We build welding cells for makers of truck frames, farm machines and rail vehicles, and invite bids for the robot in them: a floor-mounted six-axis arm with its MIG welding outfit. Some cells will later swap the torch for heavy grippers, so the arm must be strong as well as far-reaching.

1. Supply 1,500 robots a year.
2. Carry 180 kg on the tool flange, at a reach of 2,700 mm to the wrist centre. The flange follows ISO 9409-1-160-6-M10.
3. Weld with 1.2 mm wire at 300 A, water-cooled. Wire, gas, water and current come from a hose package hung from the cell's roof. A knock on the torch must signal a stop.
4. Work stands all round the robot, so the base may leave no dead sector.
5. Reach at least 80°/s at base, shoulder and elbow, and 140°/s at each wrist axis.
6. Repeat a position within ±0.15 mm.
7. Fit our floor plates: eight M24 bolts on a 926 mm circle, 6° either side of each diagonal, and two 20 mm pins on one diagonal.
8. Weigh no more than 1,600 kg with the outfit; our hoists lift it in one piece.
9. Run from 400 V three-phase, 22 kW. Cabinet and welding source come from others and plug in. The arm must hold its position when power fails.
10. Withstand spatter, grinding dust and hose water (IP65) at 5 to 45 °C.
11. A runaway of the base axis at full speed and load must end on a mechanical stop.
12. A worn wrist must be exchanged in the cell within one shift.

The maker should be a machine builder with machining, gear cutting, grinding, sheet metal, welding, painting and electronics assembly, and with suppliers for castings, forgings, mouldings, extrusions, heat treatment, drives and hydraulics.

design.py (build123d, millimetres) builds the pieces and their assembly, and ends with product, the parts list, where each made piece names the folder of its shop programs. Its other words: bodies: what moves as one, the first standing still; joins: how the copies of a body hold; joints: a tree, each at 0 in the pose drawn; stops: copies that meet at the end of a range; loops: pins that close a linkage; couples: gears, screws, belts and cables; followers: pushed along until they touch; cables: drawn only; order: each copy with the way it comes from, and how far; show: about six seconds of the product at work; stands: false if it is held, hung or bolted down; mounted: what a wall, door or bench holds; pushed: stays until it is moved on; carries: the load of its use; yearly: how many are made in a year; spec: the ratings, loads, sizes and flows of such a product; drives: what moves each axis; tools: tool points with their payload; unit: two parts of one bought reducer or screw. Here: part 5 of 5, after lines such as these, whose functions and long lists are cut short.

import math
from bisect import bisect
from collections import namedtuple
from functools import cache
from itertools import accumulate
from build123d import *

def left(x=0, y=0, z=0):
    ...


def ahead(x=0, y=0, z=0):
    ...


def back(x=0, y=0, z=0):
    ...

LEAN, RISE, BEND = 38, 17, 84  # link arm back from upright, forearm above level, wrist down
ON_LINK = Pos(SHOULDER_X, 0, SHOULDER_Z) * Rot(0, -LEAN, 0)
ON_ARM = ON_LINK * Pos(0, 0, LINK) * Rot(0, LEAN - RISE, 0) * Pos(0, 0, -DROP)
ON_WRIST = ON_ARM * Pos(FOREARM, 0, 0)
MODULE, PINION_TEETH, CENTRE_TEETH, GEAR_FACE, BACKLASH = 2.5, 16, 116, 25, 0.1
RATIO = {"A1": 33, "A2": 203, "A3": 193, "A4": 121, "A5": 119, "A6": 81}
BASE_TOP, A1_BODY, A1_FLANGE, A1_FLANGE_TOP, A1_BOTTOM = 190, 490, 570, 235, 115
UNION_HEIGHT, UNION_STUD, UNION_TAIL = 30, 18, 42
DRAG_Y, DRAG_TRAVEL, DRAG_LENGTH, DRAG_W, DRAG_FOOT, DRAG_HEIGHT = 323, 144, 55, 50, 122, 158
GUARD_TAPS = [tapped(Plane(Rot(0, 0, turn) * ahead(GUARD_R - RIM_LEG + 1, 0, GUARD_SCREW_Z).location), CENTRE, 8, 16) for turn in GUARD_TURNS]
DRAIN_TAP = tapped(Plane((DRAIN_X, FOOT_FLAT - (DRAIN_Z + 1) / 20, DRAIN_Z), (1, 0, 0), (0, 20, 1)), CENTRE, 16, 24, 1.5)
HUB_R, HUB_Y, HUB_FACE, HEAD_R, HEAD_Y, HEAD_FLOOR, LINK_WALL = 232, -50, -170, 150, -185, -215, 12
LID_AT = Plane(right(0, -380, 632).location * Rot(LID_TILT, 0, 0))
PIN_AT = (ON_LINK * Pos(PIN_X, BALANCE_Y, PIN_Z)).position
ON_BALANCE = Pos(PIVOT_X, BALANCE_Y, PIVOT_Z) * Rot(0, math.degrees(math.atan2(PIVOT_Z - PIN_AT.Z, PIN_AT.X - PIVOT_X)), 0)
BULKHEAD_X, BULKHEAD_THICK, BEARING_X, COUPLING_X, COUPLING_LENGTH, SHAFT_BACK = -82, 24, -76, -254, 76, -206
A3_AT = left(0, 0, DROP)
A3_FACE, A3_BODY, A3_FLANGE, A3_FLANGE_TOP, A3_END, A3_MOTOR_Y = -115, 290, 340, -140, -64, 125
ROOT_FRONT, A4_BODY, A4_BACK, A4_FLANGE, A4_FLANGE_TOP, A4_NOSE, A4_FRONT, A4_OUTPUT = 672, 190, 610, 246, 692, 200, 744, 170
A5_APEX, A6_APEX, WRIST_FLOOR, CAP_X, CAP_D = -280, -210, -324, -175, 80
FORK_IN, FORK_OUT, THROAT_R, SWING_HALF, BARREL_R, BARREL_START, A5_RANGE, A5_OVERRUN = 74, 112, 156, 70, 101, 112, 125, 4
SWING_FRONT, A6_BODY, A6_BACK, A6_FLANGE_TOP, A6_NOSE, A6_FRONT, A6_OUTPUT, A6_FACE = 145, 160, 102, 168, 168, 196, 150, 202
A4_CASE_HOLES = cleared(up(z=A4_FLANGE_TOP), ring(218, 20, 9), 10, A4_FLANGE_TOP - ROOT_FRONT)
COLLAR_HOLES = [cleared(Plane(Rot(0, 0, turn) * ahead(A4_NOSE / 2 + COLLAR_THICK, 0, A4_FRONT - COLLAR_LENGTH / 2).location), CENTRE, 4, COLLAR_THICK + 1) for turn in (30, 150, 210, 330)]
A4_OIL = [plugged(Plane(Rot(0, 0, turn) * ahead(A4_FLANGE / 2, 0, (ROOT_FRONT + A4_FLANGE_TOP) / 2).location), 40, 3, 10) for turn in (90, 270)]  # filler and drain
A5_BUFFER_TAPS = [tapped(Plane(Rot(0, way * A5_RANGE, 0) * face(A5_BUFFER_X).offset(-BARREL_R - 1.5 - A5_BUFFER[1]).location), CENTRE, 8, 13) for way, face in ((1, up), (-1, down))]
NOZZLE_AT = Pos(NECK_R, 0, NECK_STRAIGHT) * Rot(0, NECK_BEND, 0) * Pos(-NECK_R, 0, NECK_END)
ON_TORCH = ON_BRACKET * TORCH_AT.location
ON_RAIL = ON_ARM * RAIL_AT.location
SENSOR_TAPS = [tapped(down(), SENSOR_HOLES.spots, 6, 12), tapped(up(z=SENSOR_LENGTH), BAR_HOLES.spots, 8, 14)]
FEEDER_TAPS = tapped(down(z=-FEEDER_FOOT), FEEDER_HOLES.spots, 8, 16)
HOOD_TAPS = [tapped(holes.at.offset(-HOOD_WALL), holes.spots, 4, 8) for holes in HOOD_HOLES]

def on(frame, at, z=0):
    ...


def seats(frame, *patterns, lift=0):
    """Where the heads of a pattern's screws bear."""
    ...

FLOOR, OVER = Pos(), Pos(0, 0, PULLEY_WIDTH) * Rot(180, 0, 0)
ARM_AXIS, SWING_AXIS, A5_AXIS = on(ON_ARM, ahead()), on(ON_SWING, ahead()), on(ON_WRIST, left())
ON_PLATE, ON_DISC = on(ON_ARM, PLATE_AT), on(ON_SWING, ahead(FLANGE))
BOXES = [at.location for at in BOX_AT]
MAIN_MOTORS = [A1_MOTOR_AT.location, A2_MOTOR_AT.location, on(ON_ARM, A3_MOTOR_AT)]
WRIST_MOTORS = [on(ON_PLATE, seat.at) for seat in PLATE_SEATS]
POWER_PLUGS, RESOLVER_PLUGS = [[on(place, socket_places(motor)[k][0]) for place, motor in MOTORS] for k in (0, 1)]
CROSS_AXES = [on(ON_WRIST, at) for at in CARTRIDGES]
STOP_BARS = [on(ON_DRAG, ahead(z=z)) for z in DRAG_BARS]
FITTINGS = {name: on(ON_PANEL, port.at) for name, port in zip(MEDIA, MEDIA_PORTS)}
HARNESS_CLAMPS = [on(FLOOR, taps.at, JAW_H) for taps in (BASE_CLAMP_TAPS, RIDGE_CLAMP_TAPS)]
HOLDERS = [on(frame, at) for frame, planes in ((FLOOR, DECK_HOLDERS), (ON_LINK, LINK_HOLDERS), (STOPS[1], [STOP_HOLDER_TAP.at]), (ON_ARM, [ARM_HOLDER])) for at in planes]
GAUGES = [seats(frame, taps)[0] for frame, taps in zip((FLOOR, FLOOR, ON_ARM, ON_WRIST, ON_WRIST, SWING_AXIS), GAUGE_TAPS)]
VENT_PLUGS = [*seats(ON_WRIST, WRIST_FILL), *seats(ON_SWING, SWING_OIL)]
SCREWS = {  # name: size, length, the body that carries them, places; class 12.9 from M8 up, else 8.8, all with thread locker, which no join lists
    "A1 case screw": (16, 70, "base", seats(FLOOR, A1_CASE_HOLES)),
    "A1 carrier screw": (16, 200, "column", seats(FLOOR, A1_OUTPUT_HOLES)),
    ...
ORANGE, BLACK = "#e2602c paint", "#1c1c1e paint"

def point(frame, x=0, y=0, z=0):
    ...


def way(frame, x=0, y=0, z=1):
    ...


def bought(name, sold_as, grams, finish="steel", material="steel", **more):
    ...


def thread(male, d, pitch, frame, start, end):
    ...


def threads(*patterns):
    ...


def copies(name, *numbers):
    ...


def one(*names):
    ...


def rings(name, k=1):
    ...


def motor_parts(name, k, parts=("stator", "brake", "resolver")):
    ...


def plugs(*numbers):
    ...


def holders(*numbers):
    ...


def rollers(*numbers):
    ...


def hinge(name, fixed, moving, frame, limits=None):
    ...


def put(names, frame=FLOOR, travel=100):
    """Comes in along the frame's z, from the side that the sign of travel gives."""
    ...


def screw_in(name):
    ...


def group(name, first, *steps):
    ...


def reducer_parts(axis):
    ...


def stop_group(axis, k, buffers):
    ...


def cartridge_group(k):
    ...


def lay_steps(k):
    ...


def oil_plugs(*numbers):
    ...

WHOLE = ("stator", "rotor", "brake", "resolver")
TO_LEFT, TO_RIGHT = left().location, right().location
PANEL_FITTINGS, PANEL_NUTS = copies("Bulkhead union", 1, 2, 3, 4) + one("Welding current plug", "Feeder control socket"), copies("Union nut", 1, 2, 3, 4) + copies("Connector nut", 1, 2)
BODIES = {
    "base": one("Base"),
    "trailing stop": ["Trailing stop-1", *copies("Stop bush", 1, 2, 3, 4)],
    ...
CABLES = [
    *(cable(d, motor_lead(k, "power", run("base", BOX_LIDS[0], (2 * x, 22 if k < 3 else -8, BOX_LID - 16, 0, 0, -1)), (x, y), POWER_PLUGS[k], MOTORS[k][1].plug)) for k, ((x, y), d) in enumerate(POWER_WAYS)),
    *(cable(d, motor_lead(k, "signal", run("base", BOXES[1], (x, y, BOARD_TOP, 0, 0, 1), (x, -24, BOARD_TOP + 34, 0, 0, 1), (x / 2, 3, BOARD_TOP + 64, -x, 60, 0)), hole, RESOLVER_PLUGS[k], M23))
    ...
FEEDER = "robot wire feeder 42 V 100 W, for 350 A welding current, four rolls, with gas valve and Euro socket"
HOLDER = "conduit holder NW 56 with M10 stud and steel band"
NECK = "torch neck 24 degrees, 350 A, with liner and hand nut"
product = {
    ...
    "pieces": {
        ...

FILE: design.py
        **bought("Crash buffer", "single-use crash buffer 50 x 90, steel deformation tube with a polyurethane cap, 7.3 kJ at 120 kN over 61 mm, stud M10", 620, "blackened steel", threads=thread(True, 10, 1.5, FLOOR, 0, -12)),
        **bought("A5 buffer", "polyurethane stop buffer 30 x 16, 95 Shore A, on a steel plate, stud M8", 28, "black rubber", threads=thread(True, 8, 1.25, FLOOR, 0, -10)),
        **bought("Stop dowel", "hardened dowel pin 16 m6 x 40, steel, ISO 8734", 62),
        **bought("Conduit holder", HOLDER, 190, "black plastic", "PA6", threads=thread(True, 10, 1.5, FLOOR, 0, -15)), **bought("Holder band", HOLDER, 60, "zinc steel"),
        **bought("Harness clamp", "half of a block clamp DIN 3015-1, group 6, ribbed bore 50, PP", 32, "black plastic", "PP"),
        **bought("Harness bush", "ribbed push-in edge bush for a tube of 96 bore, PA6", 30, "black plastic", "PA6"),
        **bought("Zeroing cartridge", "gauge cartridge M10 with sprung pin and cap, for the zeroing probe", 35, "zinc steel", threads=thread(True, 10, 1.5, FLOOR, 0, -10)),
        **bought("Oil plug", "screw plug DIN908 M16x1.5, steel, magnetic, with captive seal", 22, "blackened steel", threads=thread(True, 16, 1.5, FLOOR, 0, -12)),
        **bought("Vent plug", "filler plug M16x1.5, steel, with captive seal and a vent valve that opens at 0.3 bar", 22, ORANGE, threads=thread(True, 16, 1.5, FLOOR, 0, -12)),
        **bought("A4 oil plug", "screw plug DIN908 M10x1, steel, magnetic, with captive seal", 8, "blackened steel", threads=thread(True, 10, 1, FLOOR, 0, -8)),
        **bought("Drain nipple", "hose nipple M16x1.5 for a 10 mm oil hose, with captive seal", 40, "zinc steel", threads=thread(True, 16, 1.5, FLOOR, 0, -12)),
        **bought("Oil drain valve", "self-closing bulkhead oil drain valve M16x1.5 with hose tail and cap", 130, "brass", "brass", threads=thread(True, 16, 1.5, FLOOR, 0, -UNION_STUD)),
        **bought("Main power plug", "motor power plug M40, 6 pins, keyed, 630 V 70 A", 380, "nickel", "brass", threads=thread(False, 40, 1.5, FLOOR, 0, 10)),
        **bought("Power plug", "motor power plug M23, 6 pins, keyed, 630 V 28 A", 110, "nickel", "brass", threads=thread(False, 23, 1, FLOOR, 0, 10)),
        **bought("Resolver plug", "signal plug M23, 12 pins, keyed, 125 V 7 A", 100, "nickel", "brass", threads=thread(False, 23, 1, FLOOR, 0, 10)),
        **bought("Motor socket", "heavy-duty connector 48B, bulkhead housing, modules of 10 contacts 690 V 70 A, 9 contacts 690 V 40 A and 12 signal contacts, earthed frames", 750, "grey paint", "aluminium"),
        **bought("Data socket", "circular connector M23, 17 pins, flange socket, 125 V 7 A", 45, "nickel", "brass"),
        **bought("Wire feeder", FEEDER, 6400, BLACK, threads=threads(FEEDER_TAPS, *HOOD_TAPS)), **bought("Wire feeder hood", FEEDER, 1600, "#7a1622 paint"),
        **bought("Bulkhead union", "insulated bulkhead quick coupling M16x1.5 with a push-in tail, for a hose or wire liner", 70, "black plastic", "brass", threads=thread(True, 16, 1.5, FLOOR, 0, -UNION_STUD)),
        **bought("Welding current plug", "insulated welding panel plug EN 60974-12, 13 mm pin, 400 A, M20x1.5", 130, "black plastic", "brass", threads=thread(True, 20, 1.5, FLOOR, 0, -UNION_STUD)),
        **bought("Feeder control socket", "circular connector M23, 12 pins, bulkhead socket M20x1.5, 125 V 7 A", 70, "nickel", "brass", threads=thread(True, 20, 1.5, FLOOR, 0, -UNION_STUD)),
        **bought("Collision sensor", "torch collision sensor 24 V, opening contact", 750, BLACK, "aluminium", threads=threads(*SENSOR_TAPS)),
        **bought("Torch body", "robot MIG torch body 350 A, water-cooled, with power adapter", 620, "black plastic", "brass", threads=thread(True, 27, 1.5, FLOOR, 2, 18)),
        **bought("Torch neck", NECK, 300, "#3a3036 paint", "copper", threads=thread(True, 18, 1, NOZZLE_AT, 0, 12) + thread(False, 8, 1.25, NOZZLE_AT, 34, 22)),
        **bought("Torch nut", NECK, 60, "black plastic", "brass", threads=thread(False, 27, 1.5, FLOOR, 4, 22)),
        **bought("Contact tip", "contact tip M8 for 1.2 mm wire", 20, "copper", "copper", threads=thread(True, 8, 1.25, FLOOR, 34, 25)),
        **bought("Gas nozzle", "conical gas nozzle 16 mm, insulated, M18x1", 90, "nickel", "copper", threads=thread(False, 18, 1, FLOOR, 0, 12)),
        "Plate dowel": {"bought": "ISO2338 8x24"}, "Reducer dowel": {"bought": "ISO2338 8x24"}, "Flange dowel": {"bought": "ISO2338 10x24"}, "Earth washer": {"bought": "ISO7089 M8"},
        "Union nut": {"bought": "ISO4035 M16x1.5", "finish": "zinc steel"}, "Connector nut": {"bought": "ISO4035 M20x1.5", "finish": "zinc steel"}, "Collar screw": {"bought": "ISO10642 M4x16", "finish": "blackened steel"},
        **{name: {"bought": f"ISO4762 M{size}x{length}", "finish": "zinc steel" if size <= 6 else "blackened steel"} for name, (size, length, _, _) in SCREWS.items()},
    },
    "bodies": {name: parts + [copy for screw, spec in SCREWS.items() if spec[2] == name for copy in copies(screw)] for name, parts in BODIES.items()},
    "joins": [  # the bellows are stretched on, and liquid gasket closes flanges, covers and lids
        *([a, b, "press"] for a, b in [
            ("Tube seal-1", "A1 reducer carrier-1"), ("Power grommet-1", "Connector box-1"), ("Signal grommet-1", "Connector box-2"),
            ("Pinion seal-1", "Column-1"), ("Input seal-1", "Column-1"), ("Input seal-2", "Forearm-1"), ("Pivot bearing-1", "Column-1"), ("Pivot bearing-2", "Column-1"),
            *((seal, "Column-1") for seal in copies("Pivot seal", 1, 2, 3, 4)),
            ("Belt port cap-1", "Forearm-1"), ("Plate dowel-1", "Forearm-1"), ("Plate dowel-2", "Forearm-1"), ("Gear room cap-1", "Wrist body-1"),
            ("Key port cap-1", "Forearm-1"), ("Key port cap-2", "Forearm-1"), ("Harness bush-1", "Harness tube-1"), ("Harness bush-2", "Harness tube-1"),
            one("Swing seal", "Swing housing"), one("A5 shaft seal", "A4 reducer carrier"), one("A6 shaft seal", "A5 wrist shaft"), *zip(copies("Cross shaft seal", 1, 2, 3), copies("Bearing cartridge", 1, 2, 3)),
            ("Bellows-1", "Balance cylinder-1"), ("Flange dowel-1", "Tool flange-1"), ("Gauge port cap-1", "A6 belt cover-1"), ("Zero post-1", "Base-1"), *((bush, "Trailing stop-1") for bush in copies("Stop bush", 1, 2, 3, 4)),
            *zip(copies("Stop dowel", 1, 2, 3), one("Column", "Forearm", "Column")), *zip(copies("Reducer dowel", 1, 2, 3, 4), one("Column", "Forearm", "Wrist body", "Wrist body")),
            *zip(copies("A5 needle bearing", 1, 2, 3), one("A4 shaft", "A4 shaft", "A4 reducer input")), *zip(copies("A6 needle bearing", 1, 2, 3, 4), one("A5 shaft", "A5 shaft", "A5 wrist shaft", "A5 wrist shaft")),
            *zip(rings("A4 shaft bearing"), one("Forearm", "A4 shaft")), *zip(rings("A5 shaft bearing"), one("Wrist body", "A5 wrist shaft")), *zip(rings("Support bearing"), ("Swing housing-1", "Bearing cartridge-3")),
            *(pair for k in (1, 2) for pair in zip(rings("Lay bearing", k), ("Forearm-1", f"Lay shaft-{k}"))),
            *(pair for k in range(1, 7) for pair in zip(rings("Cross bearing", k), (f"Bearing cartridge-{(k + 1) // 2}", f"Cross shaft-{(k + 1) // 2}")))]),
        *([a, b, "glue"] for a, b in [  # with retaining compound
            one("Harness tube", "Column"), one("A5 sleeve", "A5 wrist shaft"), one("A6 sleeve", "A6 wrist shaft"), ("Coupling-1", "Lay shaft-1"), ("Coupling-2", "Lay shaft-2")]),
        *([f"Coupling-{k}", f"Wrist motor rotor-{k}", "clamp"] for k in (1, 2, 3)),
        *([f"Stop bar circlip-{k}", f"Stop bar-{(k + 1) // 2}", "snap"] for k in range(1, 5)),
        ["Torch body-1", "Torch bracket-1", "clamp"],
    ],
    "joints": [
        hinge("A1", "base", "column", Pos(0, 0, BASE_TOP), [-180, 180]),
        hinge("A2", "column", "link arm", on(ON_LINK, left(0, HUB_Y)), [LEAN - 56, LEAN + 90]),
        hinge("A3", "link arm", "forearm", on(ON_ARM, A3_AT, A3_FACE), [-119 - (90 + LEAN - RISE), 155 - (90 + LEAN - RISE)]),
        hinge("A4", "forearm", "wrist", ARM_AXIS * Pos(0, 0, ROOT_FRONT), [-350, 350]),
        hinge("A5", "wrist", "swing", A5_AXIS, [-A5_RANGE - BEND, A5_RANGE - BEND]),
        hinge("A6", "swing", "flange", SWING_AXIS * Pos(0, 0, A6_FLANGE_TOP), [-350, 350]),
        hinge("balance pivot", "column", "cylinder", on(ON_BALANCE, left()), [-27, 5]),
        {"name": "balance stroke", "type": "slide", "on": "cylinder", "moves": "rod", "at": point(ON_BALANCE, 400), "axis": way(ON_BALANCE, 1, 0, 0), "range": [-64, 190]},
        {"name": "trailing stop", "type": "slide", "on": "base", "moves": "trailing stop", "at": point(STOP_BARS[1]), "axis": [1, 0, 0], "range": [-DRAG_TRAVEL, DRAG_TRAVEL]},
        hinge("A1 centre gear", "column", "A1 centre gear", Pos(0, 0, BASE_TOP)),
        hinge("A1 rotor", "column", "A1 rotor", MAIN_MOTORS[0]),
        hinge("A2 rotor", "column", "A2 rotor", MAIN_MOTORS[1]),
        hinge("A3 rotor", "forearm", "A3 rotor", MAIN_MOTORS[2]),
        hinge("A4 shaft", "forearm", "A4 shaft", on(ON_ARM, back(BULKHEAD_X))),
        hinge("A4 rotor", "forearm", "A4 rotor", WRIST_MOTORS[0]),
        hinge("A5 input", "swing", "A5 input", A5_AXIS * Pos(0, 0, FORK_IN)),
        hinge("A5 cross shaft", "wrist", "A5 cross shaft", CROSS_AXES[0]),
        hinge("A5 shaft", "wrist", "A5 shaft", on(ON_WRIST, back(A5_APEX))),
        hinge("A5 rotor", "forearm", "A5 rotor", WRIST_MOTORS[1]),
        hinge("A6 input", "swing", "A6 input", SWING_AXIS),
        hinge("A6 transfer shaft", "swing", "A6 transfer shaft", CROSS_AXES[2]),
        hinge("A6 cross shaft", "wrist", "A6 cross shaft", CROSS_AXES[1]),
        hinge("A6 rotor", "wrist", "A6 rotor", on(ON_WRIST, back(A6_APEX))),
    ],
    "stops": [{"joint": "trailing stop", "at": side * DRAG_TRAVEL, "between": one("Trailing stop", "Base")} for side in (-1, 1)],
    "followers": [{"joint": "trailing stop", "between": ["Trailing stop-1", *copies("Crash buffer", 1, 2)], "pushed": True}],
    "loops": [{"between": ["rod", "link arm"], "at": list(PIN_AT), "axis": [0, 1, 0]}],
    "couples": [
        {"follows": "A1 centre gear", "drive": "A1", "ratio": -RATIO["A1"], "between": one("A1 centre gear", "A1 reducer carrier"), "unit": True},
        {"follows": "A1 rotor", "drive": "A1 centre gear", "ratio": -CENTRE_TEETH / PINION_TEETH, "between": one("A1 pinion", "A1 centre gear")},
        *({"follows": follows, "drive": axis, "ratio": RATIO[axis], "between": one(f"{axis} reducer input", f"{axis} reducer {output}"), "unit": True}
          for axis, follows, output in (("A2", "A2 rotor", "case"), ("A3", "A3 rotor", "carrier"), ("A4", "A4 shaft", "carrier"), ("A5", "A5 input", "carrier"), ("A6", "A6 input", "carrier"))),
        {"follows": "A4 rotor", "drive": "A4 shaft", "between": ["Motor pulley-1", "A4 shaft pulley-1"], "belt": "Forearm belt-1"},
        {"follows": "A5 cross shaft", "drive": "A5 input", "between": ["Wrist pulley-1", "Wrist pulley-4"], "belt": "A5 belt-1"},
        {"follows": "A5 shaft", "drive": "A5 cross shaft", "ratio": -1, "between": ["Hollow mitre gear-1", "Mitre gear-1"]},
        {"follows": "A5 rotor", "drive": "A5 shaft", "between": ["Motor pulley-2", "A5 shaft pulley-1"], "belt": "Forearm belt-2"},
        {"follows": "A6 transfer shaft", "drive": "A6 input", "ratio": -1, "between": ["Mitre gear-3", "Mitre gear-4"]},
        {"follows": "A6 cross shaft", "drive": "A6 transfer shaft", "between": ["Wrist pulley-2", "Wrist pulley-3"], "belt": "A6 belt-1"},
        {"follows": "A6 rotor", "drive": "A6 cross shaft", "ratio": -1, "between": ["Mitre gear-5", "Mitre gear-2"]},
    ],
    "drives": [  # motor torque x ratio x 0.8, or the reducer's rating where that is less; a reducer's peak is 2.5 x its rating
        {"joint": "A1", "by": motor_parts("Main", 1, WHOLE[:2]), "rated": 4900, "peak": 12200, "speed": 82, "brake": True},
        {"joint": "A2", "by": motor_parts("Main", 2, WHOLE[:2]), "rated": 5800, "peak": 17500, "speed": 95, "brake": True},
        {"joint": "A3", "by": motor_parts("Main", 3, WHOLE[:2]), "rated": 4900, "peak": 12200, "speed": 90, "brake": True},
        {"joint": "A4", "by": motor_parts("Wrist", 1, WHOLE[:2]), "rated": 1250, "peak": 3200, "speed": 162, "brake": True},
        {"joint": "A5", "by": motor_parts("Wrist", 2, WHOLE[:2]), "rated": 1100, "peak": 2700, "speed": 164, "brake": True, "with": "A4"},
        {"joint": "A6", "by": motor_parts("Wrist", 3, WHOLE[:2]), "rated": 800, "peak": 2000, "speed": 229, "brake": True, "with": "A4"},
    ],
    "tools": [{"on": "Tool flange-1", "at": point(ON_DISC), "payload_kg": 180}],
    "carries": [{"on": ["Tool flange-1"], "newtons": 1766}],
    "cables": CABLES,
    "order": [
        stop_group("A1", 3, copies("Crash buffer", 1, 2)), stop_group("A2", 1, copies("Stop buffer", 1, 2)), stop_group("A3", 2, copies("Stop buffer", 3, 4)),
        group("column", "Column-1", put(["Reducer dowel-1", "Stop dowel-3"], FLOOR, -100), put("@A1 stop", FLOOR, -100), screw_in("A1 stop screw"), put("Harness tube-1", FLOOR, 400), put("Pinion seal-1"), put("Input seal-1", TO_LEFT, 250),
              *(put(name, side) for k, side in ((1, TO_RIGHT), (2, TO_LEFT)) for name in (f"Pivot seal-{2 * k - 1}", f"Pivot bearing-{k}", f"Pivot seal-{2 * k}"))),
        group("trailing stop", "Trailing stop-1", put(copies("Stop bush", 1, 3), STOP_BARS[0], -40), put(copies("Stop bush", 2, 4), STOP_BARS[0], 40)),
        group("A1 on its stand", "Base-1", put(one("A1 reducer case", "A1 reducer carrier", "A1 centre gear"), FLOOR, 200), put("Zero post-1", FLOOR, 200),
              screw_in("A1 case screw"), put("Drain nipple-1", FLOOR, -150), put("@trailing stop", FLOOR, 200),
              put(copies("Stop bar", 1, 2), STOP_BARS[0], 700), put(copies("Stop bar circlip", 1, 3), STOP_BARS[0], -350), put(copies("Stop bar circlip", 2, 4), STOP_BARS[0], 350),
              put("@column", FLOOR, 300), screw_in("A1 carrier screw"), put("Tube seal-1", FLOOR, -150), put("Harness bush-1"), put("Harness bush-2", FLOOR, -150),
              *(put(f"Harness clamp-{k}", HARNESS_CLAMPS[k > 2]) for k in (1, 2, 3, 4)), screw_in("Base clamp screw"), screw_in("Ridge clamp screw")),
        {"put": ["@A1 on its stand"]},
        *(put(f"{name}-{k}", side, 500) for k, side in ((1, TO_LEFT), (2, TO_RIGHT)) for name in ("Guard rim", "Cable guard")), *(put(f"Guard screw-{k}", taps.at.location, 150) for k, taps in enumerate(GUARD_TAPS, 1)),
        group("A1 motor", motor_parts("Main", 1, WHOLE), put("A1 pinion-1", FLOOR, -80), screw_in("Pinion screw")), put("@A1 motor", FLOOR, 700), screw_in("A1 motor screw"), put(plugs(1), POWER_PLUGS[0], 40),
        *oil_plugs(1, 2, 3), put("Stop dowel-1", TO_RIGHT),
        put("@A2 stop", TO_RIGHT), screw_in("A2 stop screw"), put(holders(1), HOLDERS[0], 40), put(holders(2), HOLDERS[1], 40),
        group("A2 reducer", reducer_parts("A2")[:2], put("A2 O-ring-1", TO_RIGHT)),
        group("link arm", "Link arm-1", put("@A2 reducer", TO_LEFT, 200), screw_in("A2 case screw"), put(holders(3), TO_RIGHT, 200), put(holders(4), TO_RIGHT, 200)),
        put("@link arm", TO_RIGHT, 500), screw_in("A2 carrier screw"),
        group("A2 motor", motor_parts("Main", 2, WHOLE), put("A2 reducer input-1", TO_RIGHT), screw_in("A2 draw bolt")), put("@A2 motor", TO_LEFT, 400), screw_in("A2 motor screw"),
        group("counterbalance", one("Balance cylinder", "Balance rod"), put(copies("Accumulator", 1, 2), on(ON_BALANCE, back()), 60), put(one("Pressure gauge", "Filling coupling"), on(ON_BALANCE, ahead())), put("Safety valve-1", TO_LEFT),
              put("Front balance cover-1", on(ON_BALANCE, ahead()), 750), put(copies("Cover bush", 1, 2, 3, 4), on(ON_BALANCE, ahead())), screw_in("Front cover screw"),
              put("Rear balance cover-1", on(ON_BALANCE, back()), 250), put(copies("Cover bush", 5, 6, 7, 8), on(ON_BALANCE, back())), screw_in("Rear cover screw"), put("Bellows-1", on(ON_BALANCE, ahead()), 250)),
        put("@counterbalance", on(ON_BALANCE, back()), 900), put("Pivot washer-1", TO_RIGHT), put("Pivot washer-2", TO_LEFT),
        put("Balance pin-1", TO_RIGHT, 200), put("Balance pin-2", TO_LEFT, 200), put("Balance pin-3", TO_RIGHT, 200),
        put("Pivot screw-1", TO_RIGHT, 250), put("Pivot screw-2", TO_LEFT, 250), screw_in("Rod pin screw"),
        group("A3 reducer", reducer_parts("A3")[:2], put("A3 O-ring-1", TO_LEFT, 250)),
        group("forearm", "Forearm-1", put(["Input seal-2", "Reducer dowel-2", "Stop dowel-2"], TO_RIGHT), put("@A3 reducer", TO_RIGHT, 300), screw_in("A3 case screw"), put("@A3 stop", TO_RIGHT), screw_in("A3 stop screw"),
              put(holders(5), HOLDERS[4]), put(holders(6), HOLDERS[5]), put(copies("Plate dowel", 1, 2), ON_PLATE)),
        put("@forearm", TO_LEFT, 300), screw_in("A3 carrier screw"),
        group("A3 motor", motor_parts("Main", 3, WHOLE), put("A3 reducer input-1", TO_RIGHT), screw_in("A3 draw bolt")), put("@A3 motor", TO_LEFT, 320), screw_in("A3 motor screw"), *oil_plugs(4, 5),
        group("inner shafts", "A5 shaft-1", put("A6 needle bearing-1", ARM_AXIS, -40), put("A6 needle bearing-2", ARM_AXIS), put("A5 shaft circlip-2", ARM_AXIS, -100), put("A6 shaft-1", ARM_AXIS, 800),
              put("Thrust washer-1", ARM_AXIS, -100), put("Circlip-1", ARM_AXIS, -100), put("Thrust washer-2", ARM_AXIS), put("Circlip-2", ARM_AXIS)),
        group("forearm shafts", "A4 shaft-1", put("A5 needle bearing-1", ARM_AXIS, -40), put("A5 needle bearing-2", ARM_AXIS, 200), put(rings("A4 shaft bearing"), ARM_AXIS, -100), put("@inner shafts", ARM_AXIS, -750)),
        put("@forearm shafts", ARM_AXIS, -950), put("A4 bearing circlip-1", ARM_AXIS, -200), *lay_steps(1), *lay_steps(2),
        *(put(name, ARM_AXIS, -200) for name in ("Motor pulley-1", "Forearm belt-1", "A4 shaft pulley-1", "A4 shaft circlip-1", "Lay shaft spacer-1", "Circlip-5",
                                                 "Lay shaft spacer-2", "Motor pulley-2", "Circlip-7", "Forearm belt-2", "A5 shaft pulley-1", "A5 shaft circlip-1")),
        put(rollers(1), ON_PLATE, 200), screw_in("A4 roller screw"), put("Roller spacer-1", ON_PLATE, 200), put(rollers(2), ON_PLATE, 200), screw_in("A5 roller screw"),
        put(copies("Coupling", 1, 2), ON_PLATE), put("Motor plate-1", ON_PLATE), screw_in("Motor plate screw"), *(put(motor_parts("Wrist", k, WHOLE), ON_PLATE) for k in (1, 2)),
        group("A6 motor", motor_parts("Wrist", 3, WHOLE), put("Coupling-3", ARM_AXIS), put("Coupling screw-3", TO_LEFT)), put("@A6 motor", ON_PLATE), screw_in("Wrist motor screw"),
        put(copies("Coupling screw", 1, 2), TO_LEFT, 250), put(copies("Key port cap", 1, 2), TO_LEFT, 40), put("Belt port cap-1", TO_RIGHT, 40),
        group("wrist shafts", "A5 wrist shaft-1", put("A6 needle bearing-3", ARM_AXIS, -40), put("A6 shaft seal-1", ARM_AXIS, 40), put("A6 needle bearing-4", ARM_AXIS, 40), put(rings("A5 shaft bearing"), ARM_AXIS),
              *(put(name, ARM_AXIS) for name in ("Gear spacer-1", "Hollow mitre gear-1", "A5 shaft circlip-3")), put("A6 wrist shaft-1", ARM_AXIS, 300), put("Thrust washer-3", ARM_AXIS, -100), put("Circlip-3", ARM_AXIS, -100),
              *(put(name, ARM_AXIS) for name in ("A6 thrust bearing-1", "A6 shaft spacer-1", "Mitre gear-5", "Circlip-4")), put("A6 sleeve-1", ARM_AXIS, -100)),
        group("A4 reducer", reducer_parts("A4"), put("A4 O-ring-1", ARM_AXIS, -100), put("A5 needle bearing-3", ARM_AXIS, -100), *(put(f"A4 oil plug-{k}", place) for k, place in enumerate(seats(ARM_AXIS, *A4_OIL), 1)),
              put("A5 shaft seal-1", ARM_AXIS)),
        group("A5 reducer", reducer_parts("A5"), put("A5 O-ring-1", TO_RIGHT)), *(cartridge_group(k) for k in (1, 2, 3)),
        group("A6 reducer", reducer_parts("A6"), put("A6 O-ring-1", SWING_AXIS, -150), put("Gear shim-4", SWING_AXIS, -60), put("Mitre gear-4", SWING_AXIS, -60), put("Circlip-16", SWING_AXIS, -40)),
        group("swing", "Swing housing-1", put(rings("Support bearing"), TO_RIGHT), put("Support bearing circlip-1", TO_RIGHT), put("Swing seal-1", TO_RIGHT), put("@A6 reducer", SWING_AXIS, 160), screw_in("A6 case screw"),
              put("Gauge holder-1", SWING_AXIS), screw_in("Gauge holder screw"), put("Tool flange-1", SWING_AXIS), screw_in("Flange screw"), put("Flange dowel-1", SWING_AXIS), *oil_plugs(7), put("Vent plug-2", VENT_PLUGS[1], 40)),
        group("wrist", "Wrist body-1", put("Reducer dowel-3", ARM_AXIS, -100), put("@wrist shafts", ARM_AXIS, -200), put("@A4 reducer", ARM_AXIS, -250), screw_in("A4 carrier screw"), put("A5 sleeve-1", ARM_AXIS, -150),
              put("@cartridge 1", TO_LEFT, 150), screw_in("A5 cartridge screw"), put("@cartridge 2", TO_RIGHT, 150), put("Gear room cap-1", ARM_AXIS, 300),
              *(put(f"A5 buffer-{k}", place, 30) for k, place in enumerate(seats(ON_WRIST, *A5_BUFFER_TAPS), 1)), put("@swing", ARM_AXIS, 300), put("@cartridge 3", TO_RIGHT, 150), screw_in("A6 cartridge screw"),
              put("Reducer dowel-4", TO_LEFT), put("@A5 reducer", TO_LEFT), screw_in("A5 case screw"), screw_in("A5 carrier screw"), put("Zeroing cartridge-5", TO_RIGHT),
              *(put(name, TO_LEFT) for name in ("Wrist pulley-1", "A5 belt-1", "Wrist pulley-4", copies("Circlip", 10, 15), rollers(3), "Wrist roller screw-1", "A5 belt cover-1")), screw_in("A5 cover screw"),
              *(put(name, TO_RIGHT) for name in ("Wrist pulley-2", "A6 belt-1", "Wrist pulley-3", copies("Circlip", 12, 14), rollers(4), "Wrist roller screw-2", "A6 belt cover-1", "Gauge port cap-1")),
              screw_in("A6 cover screw"), *oil_plugs(6), put("Vent plug-1", VENT_PLUGS[0], 40)),
        put("Wrist root-1", ARM_AXIS, 150), screw_in("Root flange screw"), put("@wrist", ARM_AXIS, 250),
        *({"put": [copy], "path": [list(Vector(way(ARM_AXIS)) * 42), list(Vector(way(ARM_AXIS, x, y, 0)) * 60)]} for copy, (x, y) in zip(copies("Wrist root screw"), A4_CASE_HOLES.spots)),
        put("A4 collar-1", ON_ARM, 150), put("A4 collar-2", ON_ARM, -150), *(put(f"Collar screw-{k}", place) for k, place in enumerate(seats(ARM_AXIS, *COLLAR_HOLES), 1)),
        *(put(f"Zeroing cartridge-{k}", GAUGES[k - 1], 70) for k in (1, 2, 3, 4, 6)),
        put(copies("Connector box", 1, 2), BOXES[0]), screw_in("Box screw"), put(one("Power grommet", "Signal grommet"), BOXES[0], 150), put("Resolver board-1", BOXES[1], 150), screw_in("Board screw"), put("Earth washer-1", BOXES[0], 150), screw_in("Earth screw"),
        group("motor socket", "Motor socket lid-1", put("Motor socket-1", BOXES[0]), screw_in("Motor socket screw")), put("@motor socket", BOXES[0]),
        group("data socket", "Data socket lid-1", put("Data socket-1", BOXES[1]), screw_in("Data socket screw")), put("@data socket", BOXES[1]), screw_in("Box lid screw"),
        *(put(plugs(k), place, 40) for k, place in enumerate(POWER_PLUGS[1:], 2)),
        put("Cable lid-1", on(ON_LINK, LID_AT)), screw_in("Cable lid screw"), put("Harness strap-1", TO_RIGHT), screw_in("Strap screw"),
        group("feeder", "Feeder rail-1", put(one("Wire feeder", "Wire feeder hood"), ON_RAIL), screw_in("Feeder screw"),
              put(copies("Hood screw", 1, 2, 3, 4), TO_LEFT), put(copies("Hood screw", 5, 6, 7, 8), TO_RIGHT)),
        put("@feeder", ON_RAIL), screw_in("Rail screw"),
        put("Media panel-1", ON_RAIL), screw_in("Media panel screw"), put(PANEL_FITTINGS, FITTINGS["wire"]), put(PANEL_NUTS, FITTINGS["wire"], -100), put("Oil drain valve-1", DRAIN_TAP.at.location),
        group("torch mount", "Adapter disc-1", put("Collision sensor-1", ON_DISC), screw_in("Sensor screw")), put("@torch mount", ON_DISC), screw_in("Disc screw"),
        put("Torch bracket-1", ON_DISC), screw_in("Bracket screw"), put("Torch body-1", ON_TORCH, -160), screw_in("Clamp screw"), put(one("Torch neck", "Torch nut"), ON_TORCH),
        put("Contact tip-1", ON_TORCH * NOZZLE_AT), put("Gas nozzle-1", ON_TORCH * NOZZLE_AT),
    ],
    "show": [
        {"move": {"A1": -30, "A2": 62, "A3": -12, "A4": 25, "A5": -35, "A6": -60}, "seconds": 1.5},
        {"move": {"A1": 25, "A2": 66, "A3": -18, "A4": -25, "A5": -32, "A6": 60}, "seconds": 2.5, "steady": True},
        {"move": {"A1": 45, "A2": 78, "A3": -50, "A4": -60, "A5": -20, "A6": 120}, "seconds": 1},
        {"move": {"A1": 0, "A2": 0, "A3": 0, "A4": 0, "A5": 0, "A6": 0}, "seconds": 1.5},
    ],
    "stands": False,
    "mounted": ["Base-1"],
    "spec": {"grams": 1290000, "volts": 400, "watts": 22000, "ip": 65, "mates": [["Tool flange-1", "PCD 160"]]},
}
